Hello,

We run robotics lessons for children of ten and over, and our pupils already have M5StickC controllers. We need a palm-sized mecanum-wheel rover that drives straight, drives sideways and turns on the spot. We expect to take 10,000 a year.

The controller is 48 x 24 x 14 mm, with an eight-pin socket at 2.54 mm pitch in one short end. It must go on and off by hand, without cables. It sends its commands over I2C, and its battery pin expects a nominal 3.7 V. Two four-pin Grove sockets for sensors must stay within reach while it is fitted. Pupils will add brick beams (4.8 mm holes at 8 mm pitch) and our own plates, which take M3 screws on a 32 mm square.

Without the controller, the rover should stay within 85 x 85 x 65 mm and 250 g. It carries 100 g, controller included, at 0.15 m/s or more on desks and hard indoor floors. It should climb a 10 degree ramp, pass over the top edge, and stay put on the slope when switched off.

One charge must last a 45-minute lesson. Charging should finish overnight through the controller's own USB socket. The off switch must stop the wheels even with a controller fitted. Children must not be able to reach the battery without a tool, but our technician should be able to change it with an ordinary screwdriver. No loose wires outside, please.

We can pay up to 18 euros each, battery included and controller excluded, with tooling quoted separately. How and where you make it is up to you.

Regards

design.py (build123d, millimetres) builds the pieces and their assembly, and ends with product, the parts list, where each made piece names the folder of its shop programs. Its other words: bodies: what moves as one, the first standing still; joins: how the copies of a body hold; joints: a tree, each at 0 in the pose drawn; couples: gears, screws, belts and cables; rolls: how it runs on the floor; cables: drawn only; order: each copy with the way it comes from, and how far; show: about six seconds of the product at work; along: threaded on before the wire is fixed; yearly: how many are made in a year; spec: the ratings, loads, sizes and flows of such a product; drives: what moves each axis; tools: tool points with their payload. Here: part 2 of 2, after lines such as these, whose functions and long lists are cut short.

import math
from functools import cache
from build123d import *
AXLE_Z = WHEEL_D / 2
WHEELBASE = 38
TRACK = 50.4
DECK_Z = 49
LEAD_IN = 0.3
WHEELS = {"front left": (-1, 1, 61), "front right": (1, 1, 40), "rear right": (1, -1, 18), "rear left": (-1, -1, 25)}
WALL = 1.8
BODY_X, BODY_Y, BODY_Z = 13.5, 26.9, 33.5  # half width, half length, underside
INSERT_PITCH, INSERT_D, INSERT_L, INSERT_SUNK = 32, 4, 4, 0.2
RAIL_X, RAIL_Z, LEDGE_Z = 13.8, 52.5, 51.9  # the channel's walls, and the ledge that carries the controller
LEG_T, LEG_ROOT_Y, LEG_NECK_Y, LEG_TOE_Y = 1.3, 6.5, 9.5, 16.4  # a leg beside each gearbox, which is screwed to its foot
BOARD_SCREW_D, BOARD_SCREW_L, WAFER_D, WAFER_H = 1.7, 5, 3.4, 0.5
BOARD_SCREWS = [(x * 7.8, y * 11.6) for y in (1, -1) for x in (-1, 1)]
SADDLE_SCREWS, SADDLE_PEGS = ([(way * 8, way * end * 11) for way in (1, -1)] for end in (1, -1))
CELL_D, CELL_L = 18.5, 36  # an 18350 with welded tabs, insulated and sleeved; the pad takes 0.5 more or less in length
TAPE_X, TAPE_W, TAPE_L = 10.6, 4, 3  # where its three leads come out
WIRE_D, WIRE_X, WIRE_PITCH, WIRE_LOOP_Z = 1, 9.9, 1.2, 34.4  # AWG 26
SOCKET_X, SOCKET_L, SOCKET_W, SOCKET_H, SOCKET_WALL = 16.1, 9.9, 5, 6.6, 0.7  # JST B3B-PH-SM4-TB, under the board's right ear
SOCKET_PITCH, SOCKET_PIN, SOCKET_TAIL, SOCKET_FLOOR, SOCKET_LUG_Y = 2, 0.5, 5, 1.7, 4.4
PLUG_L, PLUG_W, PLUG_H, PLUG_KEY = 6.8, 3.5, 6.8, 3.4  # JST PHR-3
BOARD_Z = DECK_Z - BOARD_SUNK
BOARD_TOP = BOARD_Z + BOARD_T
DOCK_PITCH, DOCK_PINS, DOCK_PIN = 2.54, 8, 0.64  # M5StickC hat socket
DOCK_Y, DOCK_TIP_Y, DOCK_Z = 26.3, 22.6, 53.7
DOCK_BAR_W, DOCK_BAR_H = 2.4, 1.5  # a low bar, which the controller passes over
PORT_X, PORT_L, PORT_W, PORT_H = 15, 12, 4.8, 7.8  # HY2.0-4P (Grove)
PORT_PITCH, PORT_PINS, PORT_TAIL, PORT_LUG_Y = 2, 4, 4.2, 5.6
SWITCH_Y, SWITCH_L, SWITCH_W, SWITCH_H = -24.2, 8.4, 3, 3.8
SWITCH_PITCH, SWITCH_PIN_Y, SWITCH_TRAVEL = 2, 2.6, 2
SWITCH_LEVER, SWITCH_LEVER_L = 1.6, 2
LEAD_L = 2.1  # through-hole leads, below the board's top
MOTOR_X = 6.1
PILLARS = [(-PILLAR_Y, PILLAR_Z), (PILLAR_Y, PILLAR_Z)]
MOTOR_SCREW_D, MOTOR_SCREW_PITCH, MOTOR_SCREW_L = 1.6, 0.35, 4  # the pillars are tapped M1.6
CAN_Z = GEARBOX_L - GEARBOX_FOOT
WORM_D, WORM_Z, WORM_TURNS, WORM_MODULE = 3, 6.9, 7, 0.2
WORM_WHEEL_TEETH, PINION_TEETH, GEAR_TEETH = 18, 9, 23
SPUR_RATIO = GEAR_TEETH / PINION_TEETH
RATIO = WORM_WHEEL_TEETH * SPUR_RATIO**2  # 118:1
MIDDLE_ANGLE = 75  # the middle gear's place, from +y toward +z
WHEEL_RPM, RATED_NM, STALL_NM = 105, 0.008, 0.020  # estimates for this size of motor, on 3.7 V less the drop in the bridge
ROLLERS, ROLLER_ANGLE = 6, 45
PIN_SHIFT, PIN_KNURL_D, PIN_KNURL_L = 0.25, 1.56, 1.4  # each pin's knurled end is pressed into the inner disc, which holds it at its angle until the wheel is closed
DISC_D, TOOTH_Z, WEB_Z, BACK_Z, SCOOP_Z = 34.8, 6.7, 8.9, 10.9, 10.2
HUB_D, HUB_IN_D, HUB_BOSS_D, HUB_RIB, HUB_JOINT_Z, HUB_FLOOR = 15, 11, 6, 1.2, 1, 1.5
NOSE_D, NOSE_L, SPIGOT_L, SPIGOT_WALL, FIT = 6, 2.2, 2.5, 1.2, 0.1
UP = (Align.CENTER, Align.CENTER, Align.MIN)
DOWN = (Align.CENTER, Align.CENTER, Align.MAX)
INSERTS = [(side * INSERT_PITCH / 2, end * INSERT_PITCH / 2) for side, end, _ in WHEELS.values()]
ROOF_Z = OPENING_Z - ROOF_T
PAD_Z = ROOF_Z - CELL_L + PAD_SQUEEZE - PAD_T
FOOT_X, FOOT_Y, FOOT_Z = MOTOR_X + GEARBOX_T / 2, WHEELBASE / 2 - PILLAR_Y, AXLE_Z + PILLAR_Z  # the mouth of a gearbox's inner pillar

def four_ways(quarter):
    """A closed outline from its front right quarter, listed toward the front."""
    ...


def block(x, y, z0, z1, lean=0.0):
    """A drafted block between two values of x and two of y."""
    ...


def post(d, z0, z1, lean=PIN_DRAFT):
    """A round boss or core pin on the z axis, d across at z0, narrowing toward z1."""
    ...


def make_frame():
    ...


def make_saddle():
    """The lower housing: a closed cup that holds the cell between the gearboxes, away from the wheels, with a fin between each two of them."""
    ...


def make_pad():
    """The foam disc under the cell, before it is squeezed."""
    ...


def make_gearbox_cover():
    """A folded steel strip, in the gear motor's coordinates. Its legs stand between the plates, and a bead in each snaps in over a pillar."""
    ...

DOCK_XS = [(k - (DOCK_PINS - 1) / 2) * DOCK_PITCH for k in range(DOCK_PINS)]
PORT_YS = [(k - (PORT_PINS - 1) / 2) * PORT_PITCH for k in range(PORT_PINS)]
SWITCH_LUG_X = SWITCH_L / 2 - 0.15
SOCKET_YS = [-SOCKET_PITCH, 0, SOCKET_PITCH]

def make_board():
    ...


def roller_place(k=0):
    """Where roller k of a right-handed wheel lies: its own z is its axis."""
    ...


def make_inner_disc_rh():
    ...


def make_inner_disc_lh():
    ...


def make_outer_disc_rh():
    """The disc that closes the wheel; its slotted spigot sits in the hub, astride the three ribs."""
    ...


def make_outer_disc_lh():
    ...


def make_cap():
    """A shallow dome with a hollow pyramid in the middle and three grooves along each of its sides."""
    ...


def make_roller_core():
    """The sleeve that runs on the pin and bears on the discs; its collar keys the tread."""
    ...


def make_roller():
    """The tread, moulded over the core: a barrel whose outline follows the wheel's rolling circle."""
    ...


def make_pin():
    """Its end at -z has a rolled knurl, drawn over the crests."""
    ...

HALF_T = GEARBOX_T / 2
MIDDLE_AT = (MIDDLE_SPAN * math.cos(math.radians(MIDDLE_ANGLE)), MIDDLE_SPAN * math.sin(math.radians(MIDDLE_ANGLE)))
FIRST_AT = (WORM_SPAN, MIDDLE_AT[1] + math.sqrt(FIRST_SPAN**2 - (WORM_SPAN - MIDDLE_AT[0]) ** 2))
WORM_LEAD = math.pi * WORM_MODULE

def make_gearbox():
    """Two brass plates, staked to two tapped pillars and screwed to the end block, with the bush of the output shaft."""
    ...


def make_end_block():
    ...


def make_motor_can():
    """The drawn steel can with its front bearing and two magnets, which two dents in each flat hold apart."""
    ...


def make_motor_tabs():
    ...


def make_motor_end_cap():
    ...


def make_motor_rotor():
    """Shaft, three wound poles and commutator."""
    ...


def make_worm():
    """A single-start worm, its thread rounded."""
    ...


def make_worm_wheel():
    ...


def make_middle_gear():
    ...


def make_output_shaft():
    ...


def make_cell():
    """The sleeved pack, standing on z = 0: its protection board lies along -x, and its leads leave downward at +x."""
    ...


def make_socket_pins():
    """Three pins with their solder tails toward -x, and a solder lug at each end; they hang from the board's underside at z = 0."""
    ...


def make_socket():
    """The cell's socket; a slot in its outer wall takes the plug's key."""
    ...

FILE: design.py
@cache
def make_plug():
    """The keyed plug on the cell's leads, in the socket's coordinates; its contacts grip the pins."""
    with BuildPart() as plug:
        with BuildSketch(Plane.XY.offset(-SOCKET_FLOOR)):
            Rectangle(PLUG_W, PLUG_L)
            Rectangle(SOCKET_W / 2 - FIT, PLUG_KEY, align=(Align.MIN, Align.CENTER))
        extrude(amount=-PLUG_H)
        chamfer(plug.edges().group_by(Axis.Z)[-1], LEAD_IN)
        with Locations((0, 0, -SOCKET_FLOOR - PLUG_H)):
            Box(PLUG_W + 1, PLUG_L + 1, 1, align=UP)
        with Locations(*[(0, y, -SOCKET_FLOOR) for y in SOCKET_YS]):
            Box(SOCKET_PIN - 0.02, SOCKET_PIN - 0.02, PLUG_H - 2, align=DOWN, mode=Mode.SUBTRACT)
    return plug.part


@cache
def make_dock_pins():
    """Eight square pins that rise from the board and bend toward the rear; the origin is on the board's top."""
    high, reach = DOCK_Z - BOARD_TOP, DOCK_Y - DOCK_TIP_Y
    with BuildPart() as pin:
        with BuildLine(Plane.YZ) as centre:
            FilletPolyline((0, -LEAD_L), (0, high), (0.5 - reach, high), radius=0.5)
        with BuildSketch(Plane.XY.offset(-LEAD_L)):
            Rectangle(DOCK_PIN, DOCK_PIN)
        sweep(path=centre.wire())
        extrude(pin.faces().sort_by(Axis.Y)[0], amount=0.5, taper=18)
    with BuildPart() as pins:
        with Locations(*[(x, 0) for x in DOCK_XS]):
            add(pin.part)
    return pins.part


@cache
def make_dock_bar():
    with BuildPart() as bar:
        with BuildSketch():
            with Locations(*[(x, 0) for x in DOCK_XS]):
                Polygon(*four_ways([(DOCK_PITCH / 2, DOCK_BAR_W / 2 - 0.35), (DOCK_PITCH / 2 - 0.35, DOCK_BAR_W / 2)]), align=None)
                Rectangle(DOCK_PIN, DOCK_PIN, mode=Mode.SUBTRACT)
        extrude(amount=DOCK_BAR_H)
    return bar.part


@cache
def make_port_pins():
    """Four pins with their solder tails toward -x, and a solder lug at each end."""
    with BuildPart() as metal:
        with Locations(*[(0, y) for y in PORT_YS]):
            add([block((0.25, 0.75), (-0.25, 0.25), 0, 5), block((-PORT_TAIL, 0.25), (-0.25, 0.25), 0, 0.4)])
        for way in (1, -1):
            add([block((-0.7, 0.7), sorted((way * (PORT_L / 2 - 0.7), way * (PORT_L / 2 - 0.45))), 0, 4), block((-0.7, 0.7), sorted((way * (PORT_L / 2 - 0.45), way * (PORT_L / 2 + 0.3))), 0, 0.25)])
    return metal.part


@cache
def make_port():
    """An upright Grove socket, its latch window toward -x; the origin is on the board's top."""
    x, y = PORT_W / 2, PORT_L / 2
    with BuildPart() as port:
        Box(PORT_W, PORT_L, PORT_H, align=UP)
        add(block((0.7 - x, x - 0.6), (1.3 - y, y - 1.3), 1.8, PORT_H), mode=Mode.SUBTRACT)
        add(block((0, x), (1.3 - y, y - 1.3), PORT_H - 1, PORT_H), mode=Mode.SUBTRACT)  # the low outer wall
        add(block((x - 0.6, x), (-y, y), PORT_H - 1, PORT_H), mode=Mode.SUBTRACT)
        add(block((-x, 0), (-2.6, 2.6), 4.2, PORT_H), mode=Mode.SUBTRACT)  # window and catch for the plug's latch
        with BuildSketch(Plane.XZ):
            Polygon((-x, 2.8), (-x, 4.2), (-x - 0.4, 3.4), (-x - 0.4, 2.8), align=None)
        extrude(amount=2.4, both=True)
        with PolarLocations(0, 2):
            add(block((-0.9, 0.9), (y - 0.7, y), 0, PORT_H), mode=Mode.SUBTRACT)  # grooves for the lugs
        with GridLocations(0, PORT_L - 1, 1, 2):
            add(block((-x, 0.5 - x), (-0.5, 0.5), 0, PORT_H), mode=Mode.SUBTRACT)  # stepped corners beside the window
        with GridLocations(0, 6.6, 1, 2):
            add(block((0.35 - x, 0.7 - x), (-0.7, 0.7), PORT_H - 1, PORT_H), mode=Mode.SUBTRACT)  # lead-in for the plug's ribs
        with Locations(*[(0, at) for at in PORT_YS]):
            add(block((x - 0.8, x), (-0.3, 0.3), 0, 0.8), mode=Mode.SUBTRACT)
        add(make_port_pins(), mode=Mode.SUBTRACT)
    return port.part


@cache
def make_switch_frame():
    """The steel shell with its two lugs, and the three pins; the lever points to -y and the origin is on the board's top."""
    with BuildPart() as shell:
        Box(SWITCH_L, SWITCH_W, SWITCH_H, align=UP)
        fillet(shell.edges().filter_by(Axis.Y).group_by(Axis.Z)[-1], 0.4)
        Box(SWITCH_L - 0.6, SWITCH_W, SWITCH_H - 0.3, align=UP, mode=Mode.SUBTRACT)
        with Locations((0, 0, SWITCH_H)):
            with GridLocations(SWITCH_L, SWITCH_W, 2, 2):  # the reliefs at the corners of the folded shell
                Box(1.4, 1, 0.8, align=DOWN, mode=Mode.SUBTRACT)
        with GridLocations(2 * SWITCH_LUG_X, 0, 2, 1):
            Box(0.3, 0.8, LEAD_L - 0.3, align=DOWN)
        with GridLocations(SWITCH_PITCH, 0, 3, 1):
            add([block((-0.25, 0.25), (SWITCH_W / 2, SWITCH_PIN_Y + 0.15), 1.5, 1.8), block((-0.25, 0.25), (SWITCH_PIN_Y - 0.15, SWITCH_PIN_Y + 0.15), 0.3 - LEAD_L, 1.5)])
    return shell.part


@cache
def make_switch_base():
    run = (SWITCH_LEVER + SWITCH_TRAVEL) / 2 + 0.05
    with BuildPart() as base:
        Box(SWITCH_L - 0.6, SWITCH_W, SWITCH_H - 0.3, align=UP)
        add(block((-run, run), (-SWITCH_W / 2, -1), 0.85, 0.95 + SWITCH_LEVER), mode=Mode.SUBTRACT)
        add(block((-run - 1, run + 1), (-1, 0.5), 0.45, 1.35 + SWITCH_LEVER), mode=Mode.SUBTRACT)
    return base.part


@cache
def make_switch_lever():
    with BuildPart() as lever:
        add(block((-SWITCH_LEVER / 2, SWITCH_LEVER / 2), (-SWITCH_W / 2 - SWITCH_LEVER_L, 0), 0.9, 0.9 + SWITCH_LEVER))
        add(block((-SWITCH_LEVER / 2 - 1, SWITCH_LEVER / 2 + 1), (-0.95, 0.45), 0.5, 1.3 + SWITCH_LEVER))
    return lever.part


@cache
def make_insert():
    with BuildPart() as insert:
        Cylinder(INSERT_D / 2, INSERT_L, align=DOWN)
        Cylinder(1.5, INSERT_L, align=DOWN, mode=Mode.SUBTRACT)
    return insert.part


def tapping_screw(d, length):
    """A pan-head thread-forming screw with a cross recess."""
    head, high = 0.95 * d, 0.83 * d
    with BuildPart() as screw:
        with BuildSketch(Plane.XZ):
            with BuildLine():
                Polyline((head, 0.56 * high), (head, 0), (d / 2, 0), (d / 2, 0.8 * d - length), (0.1 * d, -length), (0, -length), (0, high), (0.6 * head, high))
                TangentArc((0.6 * head, high), (head, 0.56 * high), tangent=(1, 0))
            make_face()
        revolve(axis=Axis.Z)
        for turn in (0, 90):
            add(Rot(0, 0, turn) * block((-d / 2, d / 2), (-d / 8, d / 8), high, 0.4 * high), mode=Mode.SUBTRACT)
    return screw.part


@cache
def make_saddle_screw():
    return tapping_screw(1.7, 6)


@cache
def make_board_screw():
    """A thread-forming screw with a wafer head, low enough to stay under the controller."""
    with BuildPart() as screw:
        add([post(WAFER_D, 0, WAFER_H, 12), post(BOARD_SCREW_D, 0, 0.5 - BOARD_SCREW_L, 0), post(BOARD_SCREW_D, 0.5 - BOARD_SCREW_L, -BOARD_SCREW_L, 30)])
        with PolarLocations(0, 2, angular_range=180):
            add(block((-0.85, 0.85), (-0.2, 0.2), WAFER_H, 0.1), mode=Mode.SUBTRACT)
    return screw.part


@cache
def make_hub_screw():
    return tapping_screw(2.2, 6.5)


@cache
def make_motor_screw():
    """ISO 7045, M1.6."""
    r, high = MOTOR_SCREW_D / 2, 1.3
    with BuildPart() as screw:
        with BuildSketch(Plane.XZ):
            with BuildLine():
                Polyline((2 * r, 0.6), (2 * r, 0), (r, 0), (r, 0.2 - MOTOR_SCREW_L), (r - 0.2, -MOTOR_SCREW_L), (0, -MOTOR_SCREW_L), (0, high), (1, high))
                TangentArc((1, high), (2 * r, 0.6), tangent=(1, 0))
            make_face()
        revolve(axis=Axis.Z)
        with PolarLocations(0, 2, angular_range=180):
            add(block((-r, r), (-0.2, 0.2), high, 0.5), mode=Mode.SUBTRACT)
    return screw.part


# ================================================================ Places


def motor_place(name):
    """The gear motor, its shaft pointing outward."""
    side, end, _ = WHEELS[name]
    return Pos(side * MOTOR_X, end * WHEELBASE / 2, AXLE_Z) * Rot(0, 0, 90 - 90 * side)


def spindle_place(name, at, angle):
    """A spindle across the gearbox at (y, z), its first tooth at angle from the gearbox's +y toward +z."""
    return motor_place(name) * Plane.YZ.location * Pos(*at) * Rot(0, 0, angle)


def train(name):
    """The angles of output gear, middle gear, worm wheel and worm, with all teeth in mesh."""
    side, _, angle = WHEELS[name]
    toward_first = math.degrees(math.atan2(FIRST_AT[1] - MIDDLE_AT[1], FIRST_AT[0] - MIDDLE_AT[0]))
    output = 90 + side * angle
    middle = MIDDLE_ANGLE + 180 + 180 / PINION_TEETH - (output - MIDDLE_ANGLE) * SPUR_RATIO
    first = toward_first + 180 + 180 / PINION_TEETH - (middle - toward_first) * SPUR_RATIO
    tooth_z = FIRST_AT[1] - (first - 180) / 360 * WORM_WHEEL_TEETH * WORM_LEAD
    return output, middle, first, 270 - 360 * (tooth_z - WORM_Z) / WORM_LEAD


def wheel_place(name):
    return spindle_place(name, (0, 0), train(name)[0]) * Pos(0, 0, TRACK / 2 - MOTOR_X)


def hand(name):
    """1 for right-handed rollers, -1 for left-handed: like hands lie on the diagonals."""
    return -WHEELS[name][0] * WHEELS[name][1]


def roller_places(name):
    return [wheel_place(name) * roller_place(k) * Rot((1 - hand(name)) * ROLLER_ANGLE, 0, 0) for k in range(ROLLERS)]


RIGHT_HANDED, LEFT_HANDED = ([name for name in WHEELS if hand(name) == way] for way in (1, -1))
PORT_PLACES = [Rot(0, 0, turn) * Pos(PORT_X, 0, BOARD_TOP) for turn in (0, 180)]
DOCK_PLACE, SWITCH_PLACE, SOCKET_PLACE = Pos(0, DOCK_Y, BOARD_TOP), Pos(0, SWITCH_Y, BOARD_TOP), Pos(SOCKET_X, 0, BOARD_Z)

if __name__ == "__main__":
    assembly = Compound(children=[
        Location() * make_frame(),  # Frame-1
        *[Pos(x, y, DECK_Z - INSERT_SUNK) * make_insert() for x, y in INSERTS],  # Insert
        *[motor_place(w) * make_gearbox() for w in WHEELS],  # Gearbox plates
        *[motor_place(w) * make_end_block() for w in WHEELS],  # Gearbox end block
        *[motor_place(w) * make_motor_can() for w in WHEELS],  # Motor can
        *[motor_place(w) * make_motor_end_cap() for w in WHEELS],  # Motor end cap
        *[motor_place(w) * make_motor_tabs() for w in WHEELS],  # Motor terminals
        *[motor_place(w) * Rot(0, 0, train(w)[3]) * make_motor_rotor() for w in WHEELS],  # Motor rotor
        *[motor_place(w) * Rot(0, 0, train(w)[3]) * make_worm() for w in WHEELS],  # Worm
        *[spindle_place(w, FIRST_AT, train(w)[2]) * make_worm_wheel() for w in WHEELS],  # Worm wheel
        *[spindle_place(w, MIDDLE_AT, train(w)[1]) * make_middle_gear() for w in WHEELS],  # Middle gear
        *[spindle_place(w, (0, 0), train(w)[0]) * make_output_shaft() for w in WHEELS],  # Output shaft
        *[Pos(side * (FOOT_X + LEG_T), end * FOOT_Y, FOOT_Z) * Rot(0, side * 90, 0) * make_motor_screw() for side, end, _ in WHEELS.values()],  # Motor screw
        *[motor_place(w) * make_gearbox_cover() for w in WHEELS],  # Gearbox cover
        Pos(0, 0, ROOF_Z - CELL_L) * make_cell(),  # Cell-1
        SOCKET_PLACE * make_plug(),  # Cell plug-1
        Pos(0, 0, PAD_Z) * make_pad(),  # Cell pad-1
        Location() * make_saddle(),  # Cell saddle-1
        *[Pos(x, y, BODY_Z - WALL) * Rot(180, 0, 0) * make_saddle_screw() for x, y in SADDLE_SCREWS],  # Saddle screw
        Pos(0, 0, BOARD_Z) * make_board(),  # Board-1
        *[Pos(x, y, BOARD_TOP) * make_board_screw() for x, y in BOARD_SCREWS],  # Board screw
        DOCK_PLACE * make_dock_bar(),  # Dock header bar-1
        DOCK_PLACE * make_dock_pins(),  # Dock header pins-1
        *[place * make_port() for place in PORT_PLACES],  # Grove socket
        *[place * make_port_pins() for place in PORT_PLACES],  # Grove socket pins
        SOCKET_PLACE * make_socket(),  # Cell socket-1
        SOCKET_PLACE * make_socket_pins(),  # Cell socket pins-1
        SWITCH_PLACE * make_switch_base(),  # Switch base-1
        SWITCH_PLACE * make_switch_frame(),  # Switch shell-1
        SWITCH_PLACE * Pos(-SWITCH_TRAVEL / 2, 0) * make_switch_lever(),  # Switch lever-1
        *[wheel_place(w) * Rot(180, 0, 0) * make_inner_disc_rh() for w in RIGHT_HANDED],  # Inner disc RH
        *[wheel_place(w) * Rot(180, 0, 0) * make_inner_disc_lh() for w in LEFT_HANDED],  # Inner disc LH
        *[wheel_place(w) * make_outer_disc_rh() for w in RIGHT_HANDED],  # Outer disc RH
        *[wheel_place(w) * make_outer_disc_lh() for w in LEFT_HANDED],  # Outer disc LH
        *[place * Pos(0, 0, -PIN_SHIFT) * make_pin() for w in WHEELS for place in roller_places(w)],  # Roller pin
        *[place * make_roller_core() for w in WHEELS for place in roller_places(w)],  # Roller core
        *[place * make_roller() for w in WHEELS for place in roller_places(w)],  # Roller
        *[wheel_place(w) * Pos(0, 0, HUB_JOINT_Z + HUB_FLOOR) * make_hub_screw() for w in WHEELS],  # Hub screw
        *[wheel_place(w) * Pos(0, 0, BACK_Z) * make_cap() for w in WHEELS],  # Wheel cap
    ])


# ================================================================ Product

GEAR_MOTOR = f"N20 worm gear motor with open {RATIO:.0f}:1 gearbox, 3.7 V, 110 rpm, 0.4 A at stall"
MOTOR_PARTS = {  # material, finish, grams
    "Gearbox plates": ("brass", "brass", 3.2), "Gearbox end block": ("zinc", "zinc steel", 1.2), "Motor can": ("steel", "zinc steel", 3.2),
    "Motor end cap": ("PA6", "black plastic", 0.2), "Motor terminals": ("brass", "zinc steel", 0.05), "Motor rotor": ("steel", "copper", 1.9), "Worm": ("brass", "brass", 0.15),
    "Worm wheel": ("steel", "steel", 0.25), "Middle gear": ("steel", "steel", 0.55), "Output shaft": ("steel", "steel", 1.7)}
HEADER = "pin header 1x8, 2.54 mm pitch, angled above a 1.5 mm bar, 3 A"
SOCKET = "HY2.0-4P Grove socket, upright, surface mount, 2 A"
SWITCH = "slide switch SPDT, 8.4 x 3, right angle, 2 mm travel, 50 V 0.5 A"
CELL_SOCKET = "JST PH socket B3B-PH-SM4-TB, 3 pins, surface mount, 2 A"
GREY, BLACK, YELLOW = "#5c686e plastic", "#17191b plastic", "#e6dc3c plastic"
PILLAR_THREADS = [{"male": False, "d": MOTOR_SCREW_D, "pitch": MOTOR_SCREW_PITCH, "from": [HALF_T, y, z], "to": [-HALF_T, y, z]} for y, z in PILLARS]


def axle(place):
    """A joint's point and axis: the origin and z of a place."""
    return {"at": list(place.position), "axis": list(Plane(place).z_dir)}


def cell_lead(k, colour):
    """Lead k of the cell: down its side, through the notch in a loop, and up into the plug."""
    start, end = [WIRE_X, (k - 1) * WIRE_PITCH, ROOF_Z - 1 - TAPE_L], [SOCKET_X, SOCKET_YS[k], BOARD_Z - SOCKET_FLOOR - PLUG_H]
    r, y = (SOCKET_X - WIRE_X) / 2, start[1]
    loop = [([WIRE_X, y, WIRE_LOOP_Z + r], [0, 0, -1]), ([WIRE_X + r, y, WIRE_LOOP_Z], [1, 0, 0])]
    return {"d": WIRE_D, "finish": f"{colour} plastic", "through": [["frame", *spot] for spot in [(start, [0, 0, -1]), *loop, (end, [0, 0, 1])]]}


bodies, joints, couples, drives, joins, motor_steps, wheel_steps = {"frame": ["Frame-1"]}, [], [], [], [], [], []
for n, name in enumerate(WHEELS, 1):
    side = WHEELS[name][0]
    mark, twin = ("RH", RIGHT_HANDED.index(name) + 1) if hand(name) > 0 else ("LH", LEFT_HANDED.index(name) + 1)
    inner, outer = f"Inner disc {mark}-{twin}", f"Outer disc {mark}-{twin}"
    numbers = range((n - 1) * ROLLERS + 1, n * ROLLERS + 1)
    wheel, middle, first, rotor = (f"{name} {part}" for part in ("wheel", "middle gear", "worm wheel", "rotor"))
    bodies |= {wheel: [f"Output shaft-{n}", inner, outer, f"Hub screw-{n}", f"Wheel cap-{n}", *(f"Roller pin-{k}" for k in numbers)],
               middle: [f"Middle gear-{n}"], first: [f"Worm wheel-{n}"], rotor: [f"Motor rotor-{n}", f"Worm-{n}"]}
    for body, place in ((wheel, wheel_place(name)), (middle, spindle_place(name, MIDDLE_AT, 0)), (first, spindle_place(name, FIRST_AT, 0))):
        joints.append({"name": body, "type": "hinge", "on": "frame", "moves": body, **axle(place), "axis": [-1, 0, 0]})
    joints.append({"name": rotor, "type": "hinge", "on": "frame", "moves": rotor, **axle(motor_place(name) * Pos(0, 0, CAN_Z))})
    for k, place in zip(numbers, roller_places(name)):
        bodies[f"roller {k}"] = [f"Roller-{k}", f"Roller core-{k}"]
        joins += [[f"Roller-{k}", f"Roller core-{k}", "overmould"], [f"Roller pin-{k}", inner, "press"]]
        joints.append({"name": f"roller {k}", "type": "hinge", "on": wheel, "moves": f"roller {k}", **axle(place)})
    couples += [{"follows": middle, "drive": wheel, "ratio": -SPUR_RATIO, "between": [f"Middle gear-{n}", f"Output shaft-{n}"], "unit": True},
                {"follows": first, "drive": middle, "ratio": -SPUR_RATIO, "between": [f"Worm wheel-{n}", f"Middle gear-{n}"], "unit": True},
                {"follows": rotor, "drive": first, "ratio": -side * WORM_WHEEL_TEETH, "between": [f"Worm-{n}", f"Worm wheel-{n}"], "unit": True}]
    # There is no brake: the worm, with a lead angle of 4.4 degrees, locks itself.
    drives.append({"joint": wheel, "by": [f"Motor can-{n}", f"Motor rotor-{n}"], "rated": RATED_NM, "peak": STALL_NM, "speed": WHEEL_RPM * 6, "brake": False})
    joins += [[inner, f"Output shaft-{n}", "press"], [f"Wheel cap-{n}", outer, "snap"], [f"Motor can-{n}", "Frame-1", "press"], [f"Motor terminals-{n}", "Board-1", "solder"],
              [f"Gearbox cover-{n}", f"Gearbox plates-{n}", "snap"],
              [f"Insert-{n}", "Frame-1", "press"]]  # the knurled insert is melted in with a hot tip
    outward = {"from": [side, 0, 0], "travel": 25}
    motor_steps += [{"put": [f"{part}-{n}" for part in MOTOR_PARTS], "from": [0, 0, -1], "travel": 40}, {"put": [f"Motor screw-{n}"], **outward},
                    {"put": [f"Gearbox cover-{n}"], "from": [0, 0, -1], "travel": 40}]
    along = {k: {"from": axle(place)["axis"], "travel": 26} for k, place in zip(numbers, roller_places(name))}
    wheel_steps += [{"group": f"roller {k}", "steps": [{"put": [f"Roller core-{k}"]}, {"put": [f"Roller-{k}"], **along[k]}]} for k in numbers]
    wheel_steps += [{"group": wheel, "steps": [{"put": [inner]}, *({"put": [f"Roller pin-{k}"], **along[k]} for k in numbers), *({"put": [f"@roller {k}"], **along[k]} for k in numbers),
                                                 {"put": [outer], **outward}, {"put": [f"Hub screw-{n}"], **outward}, {"put": [f"Wheel cap-{n}"], **outward}]},
                    {"put": [f"@{wheel}"], **outward}]  # with an anvil behind the opposite shaft or wheel, so that the push runs through the fin
bodies["switch lever"] = ["Switch lever-1"]
joints.append({"name": "power", "type": "slide", "on": "frame", "moves": "switch lever", "at": [0, SWITCH_Y, BOARD_TOP + SWITCH_H / 2], "axis": [1, 0, 0], "range": [0, SWITCH_TRAVEL]})
joins += [[copy, "Board-1", "solder"] for copy in ("Dock header pins-1", "Grove socket pins-1", "Grove socket pins-2", "Switch shell-1", "Cell socket pins-1")]
joins.append(["Cell plug-1", "Cell socket pins-1", "press"])
FROM_ABOVE, FROM_BELOW = {"from": [0, 0, 1], "travel": 20}, {"from": [0, 0, -1], "travel": 40}

product = {
    "name": "Mecanum base",
    "yearly": 10000,
    "pieces": {
        "Frame": {"folder": "frame", "material": "ABS", "finish": GREY},
        "Cell saddle": {"folder": "saddle", "material": "ABS", "finish": GREY},
        "Cell pad": {"folder": "pad", "material": "foam", "finish": "black foam"},
        "Board": {"folder": "board", "material": "FR4", "finish": "black plastic"},
        "Inner disc RH": {"folder": "inner_disc_rh", "material": "ABS", "finish": BLACK},
        "Inner disc LH": {"folder": "inner_disc_lh", "material": "ABS", "finish": BLACK},
        "Outer disc RH": {"folder": "outer_disc_rh", "material": "ABS", "finish": BLACK},
        "Outer disc LH": {"folder": "outer_disc_lh", "material": "ABS", "finish": BLACK},
        "Wheel cap": {"folder": "cap", "material": "ABS", "finish": BLACK},
        "Roller": {"folder": "roller", "material": "TPU", "finish": YELLOW},
        "Roller core": {"folder": "roller_core", "material": "acetal (POM)", "finish": YELLOW},
        "Roller pin": {"folder": "pin", "material": "stainless steel 304", "finish": "stainless steel"},
        "Gearbox cover": {"folder": "gearbox_cover", "material": "stainless steel 304", "finish": "stainless steel"},
        **{part: {"bought": GEAR_MOTOR, "material": material, "finish": finish, "grams": grams, **({"threads": PILLAR_THREADS} if part == "Gearbox plates" else {})}
           for part, (material, finish, grams) in MOTOR_PARTS.items()},
        "Cell": {"bought": "lithium-ion cell 18350, 3.7 V, 900 mAh, with 3 A protection board, 10k NTC thermistor and three leads", "material": "steel", "finish": "#24406e plastic",
                 "grams": 24},  # 23 g of cell, and 1 g of board, tabs and leads
        "Cell plug": {"bought": "JST PH plug PHR-3, 2 A, crimped on the cell's leads", "material": "PA6", "finish": "white plastic", "grams": 0.2},
        "Cell socket": {"bought": CELL_SOCKET, "material": "PA6", "finish": "#e4dfc4 plastic", "grams": 0.25},
        "Cell socket pins": {"bought": CELL_SOCKET, "material": "brass", "finish": "zinc steel", "grams": 0.1},
        "Dock header bar": {"bought": HEADER, "material": "PBT-GF30", "finish": "black plastic", "grams": 0.16},
        "Dock header pins": {"bought": HEADER, "material": "brass", "finish": "nickel", "grams": 0.25},
        "Grove socket": {"bought": SOCKET, "material": "PA6", "finish": "#e4dfc4 plastic", "grams": 0.3},
        "Grove socket pins": {"bought": SOCKET, "material": "brass", "finish": "zinc steel", "grams": 0.1},
        "Switch base": {"bought": SWITCH, "material": "PA6", "finish": "black plastic", "grams": 0.1},
        "Switch shell": {"bought": SWITCH, "material": "steel", "finish": "nickel", "grams": 0.15},
        "Switch lever": {"bought": SWITCH, "material": "acetal (POM)", "finish": "black plastic", "grams": 0.03},
        "Insert": {"bought": "INSERT M3x4", "finish": "brass"},
        "Board screw": {"bought": "wafer-head thread-forming screw 1.7 x 5, cross recess", "material": "steel", "finish": "blackened steel", "grams": 0.11,
                        "threads": [{"male": True, "d": BOARD_SCREW_D, "pitch": -0.6, "from": [0, 0, 0], "to": [0, 0, -BOARD_SCREW_L]}]},
        "Saddle screw": {"bought": "TAPPING 1.7x6", "finish": "blackened steel"},
        "Motor screw": {"bought": "ISO7045 M1.6x4", "finish": "blackened steel"},
        "Hub screw": {"bought": "TAPPING 2.2x6.5"},
    },
    "bodies": bodies,
    "joins": joins,
    "joints": joints,
    "couples": couples,
    "drives": drives,
    "tools": [{"on": "Frame-1", "at": [0, 0, LEDGE_Z], "payload_kg": 0.1}],  # an estimate: the controller, with some bricks and sensors
    "rolls": {"along": [0, 1, 0], "wheels": [[f"{name} wheel", *(f"Roller-{n * ROLLERS + k + 1}" for k in range(ROLLERS))] for n, name in enumerate(WHEELS)]},
    # Rails: VBAT, 3.7 V, 2 A, from the cell through its own protection, its leads and keyed plug, a 3 A fuse and a load switch (two AO3401A); nothing else feeds it.
    #   +5V, 0.5 A, from the docked controller to both Grove sockets and the charger. +3V0, 20 mA, from VBAT or +5V through two diodes and an MCP1700, for the processor (STM32F030F4).
    #   The dock's battery pin, 150 mA, from VBAT through a current limiter (TPS2553) and a Schottky diode that blocks the way back, so the two cells are never in parallel.
    # Motors: 0.4 A each at stall, each on an L9110S bridge of its own (0.8 A) with a timer pin, a direction pin and two pull-downs,
    #   its two tabs soldered through the board. No brakes, encoders or fans.
    # Inputs: the slide switch, when off, opens the load switch, which leaves all bridges without supply, and holds the processor in reset; I2C joins dock, processor and Grove sockets.
    # Charging: 0.25 A from +5V (TP4056), with the switch on, once the controller reports USB power to the processor; the cell's thermistor stops it outside 2 to 44 C.
    # The cell's three leads (plus, thermistor, minus) are the only cables.
    "cables": [cell_lead(k, colour) for k, colour in enumerate(("red", "white", "black"))],
    "order": [
        {"put": ["Frame-1"]},
        {"put": [f"Insert-{n}" for n in range(1, 5)], **FROM_ABOVE},
        *motor_steps,
        {"group": "board", "steps": [
            {"put": ["Board-1"]},
            {"put": ["Cell socket-1", "Cell socket pins-1"], **FROM_BELOW},
            {"put": ["Grove socket-1", "Grove socket pins-1"], **FROM_ABOVE},
            {"put": ["Grove socket-2", "Grove socket pins-2"], **FROM_ABOVE},
            {"put": ["Dock header bar-1", "Dock header pins-1"], **FROM_ABOVE},
            {"put": ["Switch base-1", "Switch shell-1", "Switch lever-1"], **FROM_ABOVE}]},
        {"put": ["@board"], **FROM_ABOVE},
        {"put": [f"Board screw-{n}" for n in range(1, 5)], **FROM_ABOVE},  # the motor tabs are soldered after this, with the motors already fast
        {"put": ["Cell-1"], **FROM_BELOW},  # built in; to change it, unscrew the saddle from below, with the wheels left on
        {"put": ["Cell plug-1"], **FROM_BELOW},
        {"group": "saddle", "steps": [{"put": ["Cell saddle-1"]}, {"put": ["Cell pad-1"], "from": [0, 0, 1], "travel": 30}]},
        {"put": ["@saddle"], **FROM_BELOW},
        {"put": ["Saddle screw-1", "Saddle screw-2"], **FROM_BELOW},
        *wheel_steps,
    ],
    "show": [{"move": {"power": SWITCH_TRAVEL}, "seconds": 0.5}, {"move": {"roll": 120}, "seconds": 1.5}, {"move": {"roll": -60}, "seconds": 2.5}, {"move": {"roll": 0}, "seconds": 1},
             {"move": {"power": 0}, "seconds": 0.5}],
    "spec": {"size": [75, 75, 58], "grams": 217, "volts": 3.7},
}
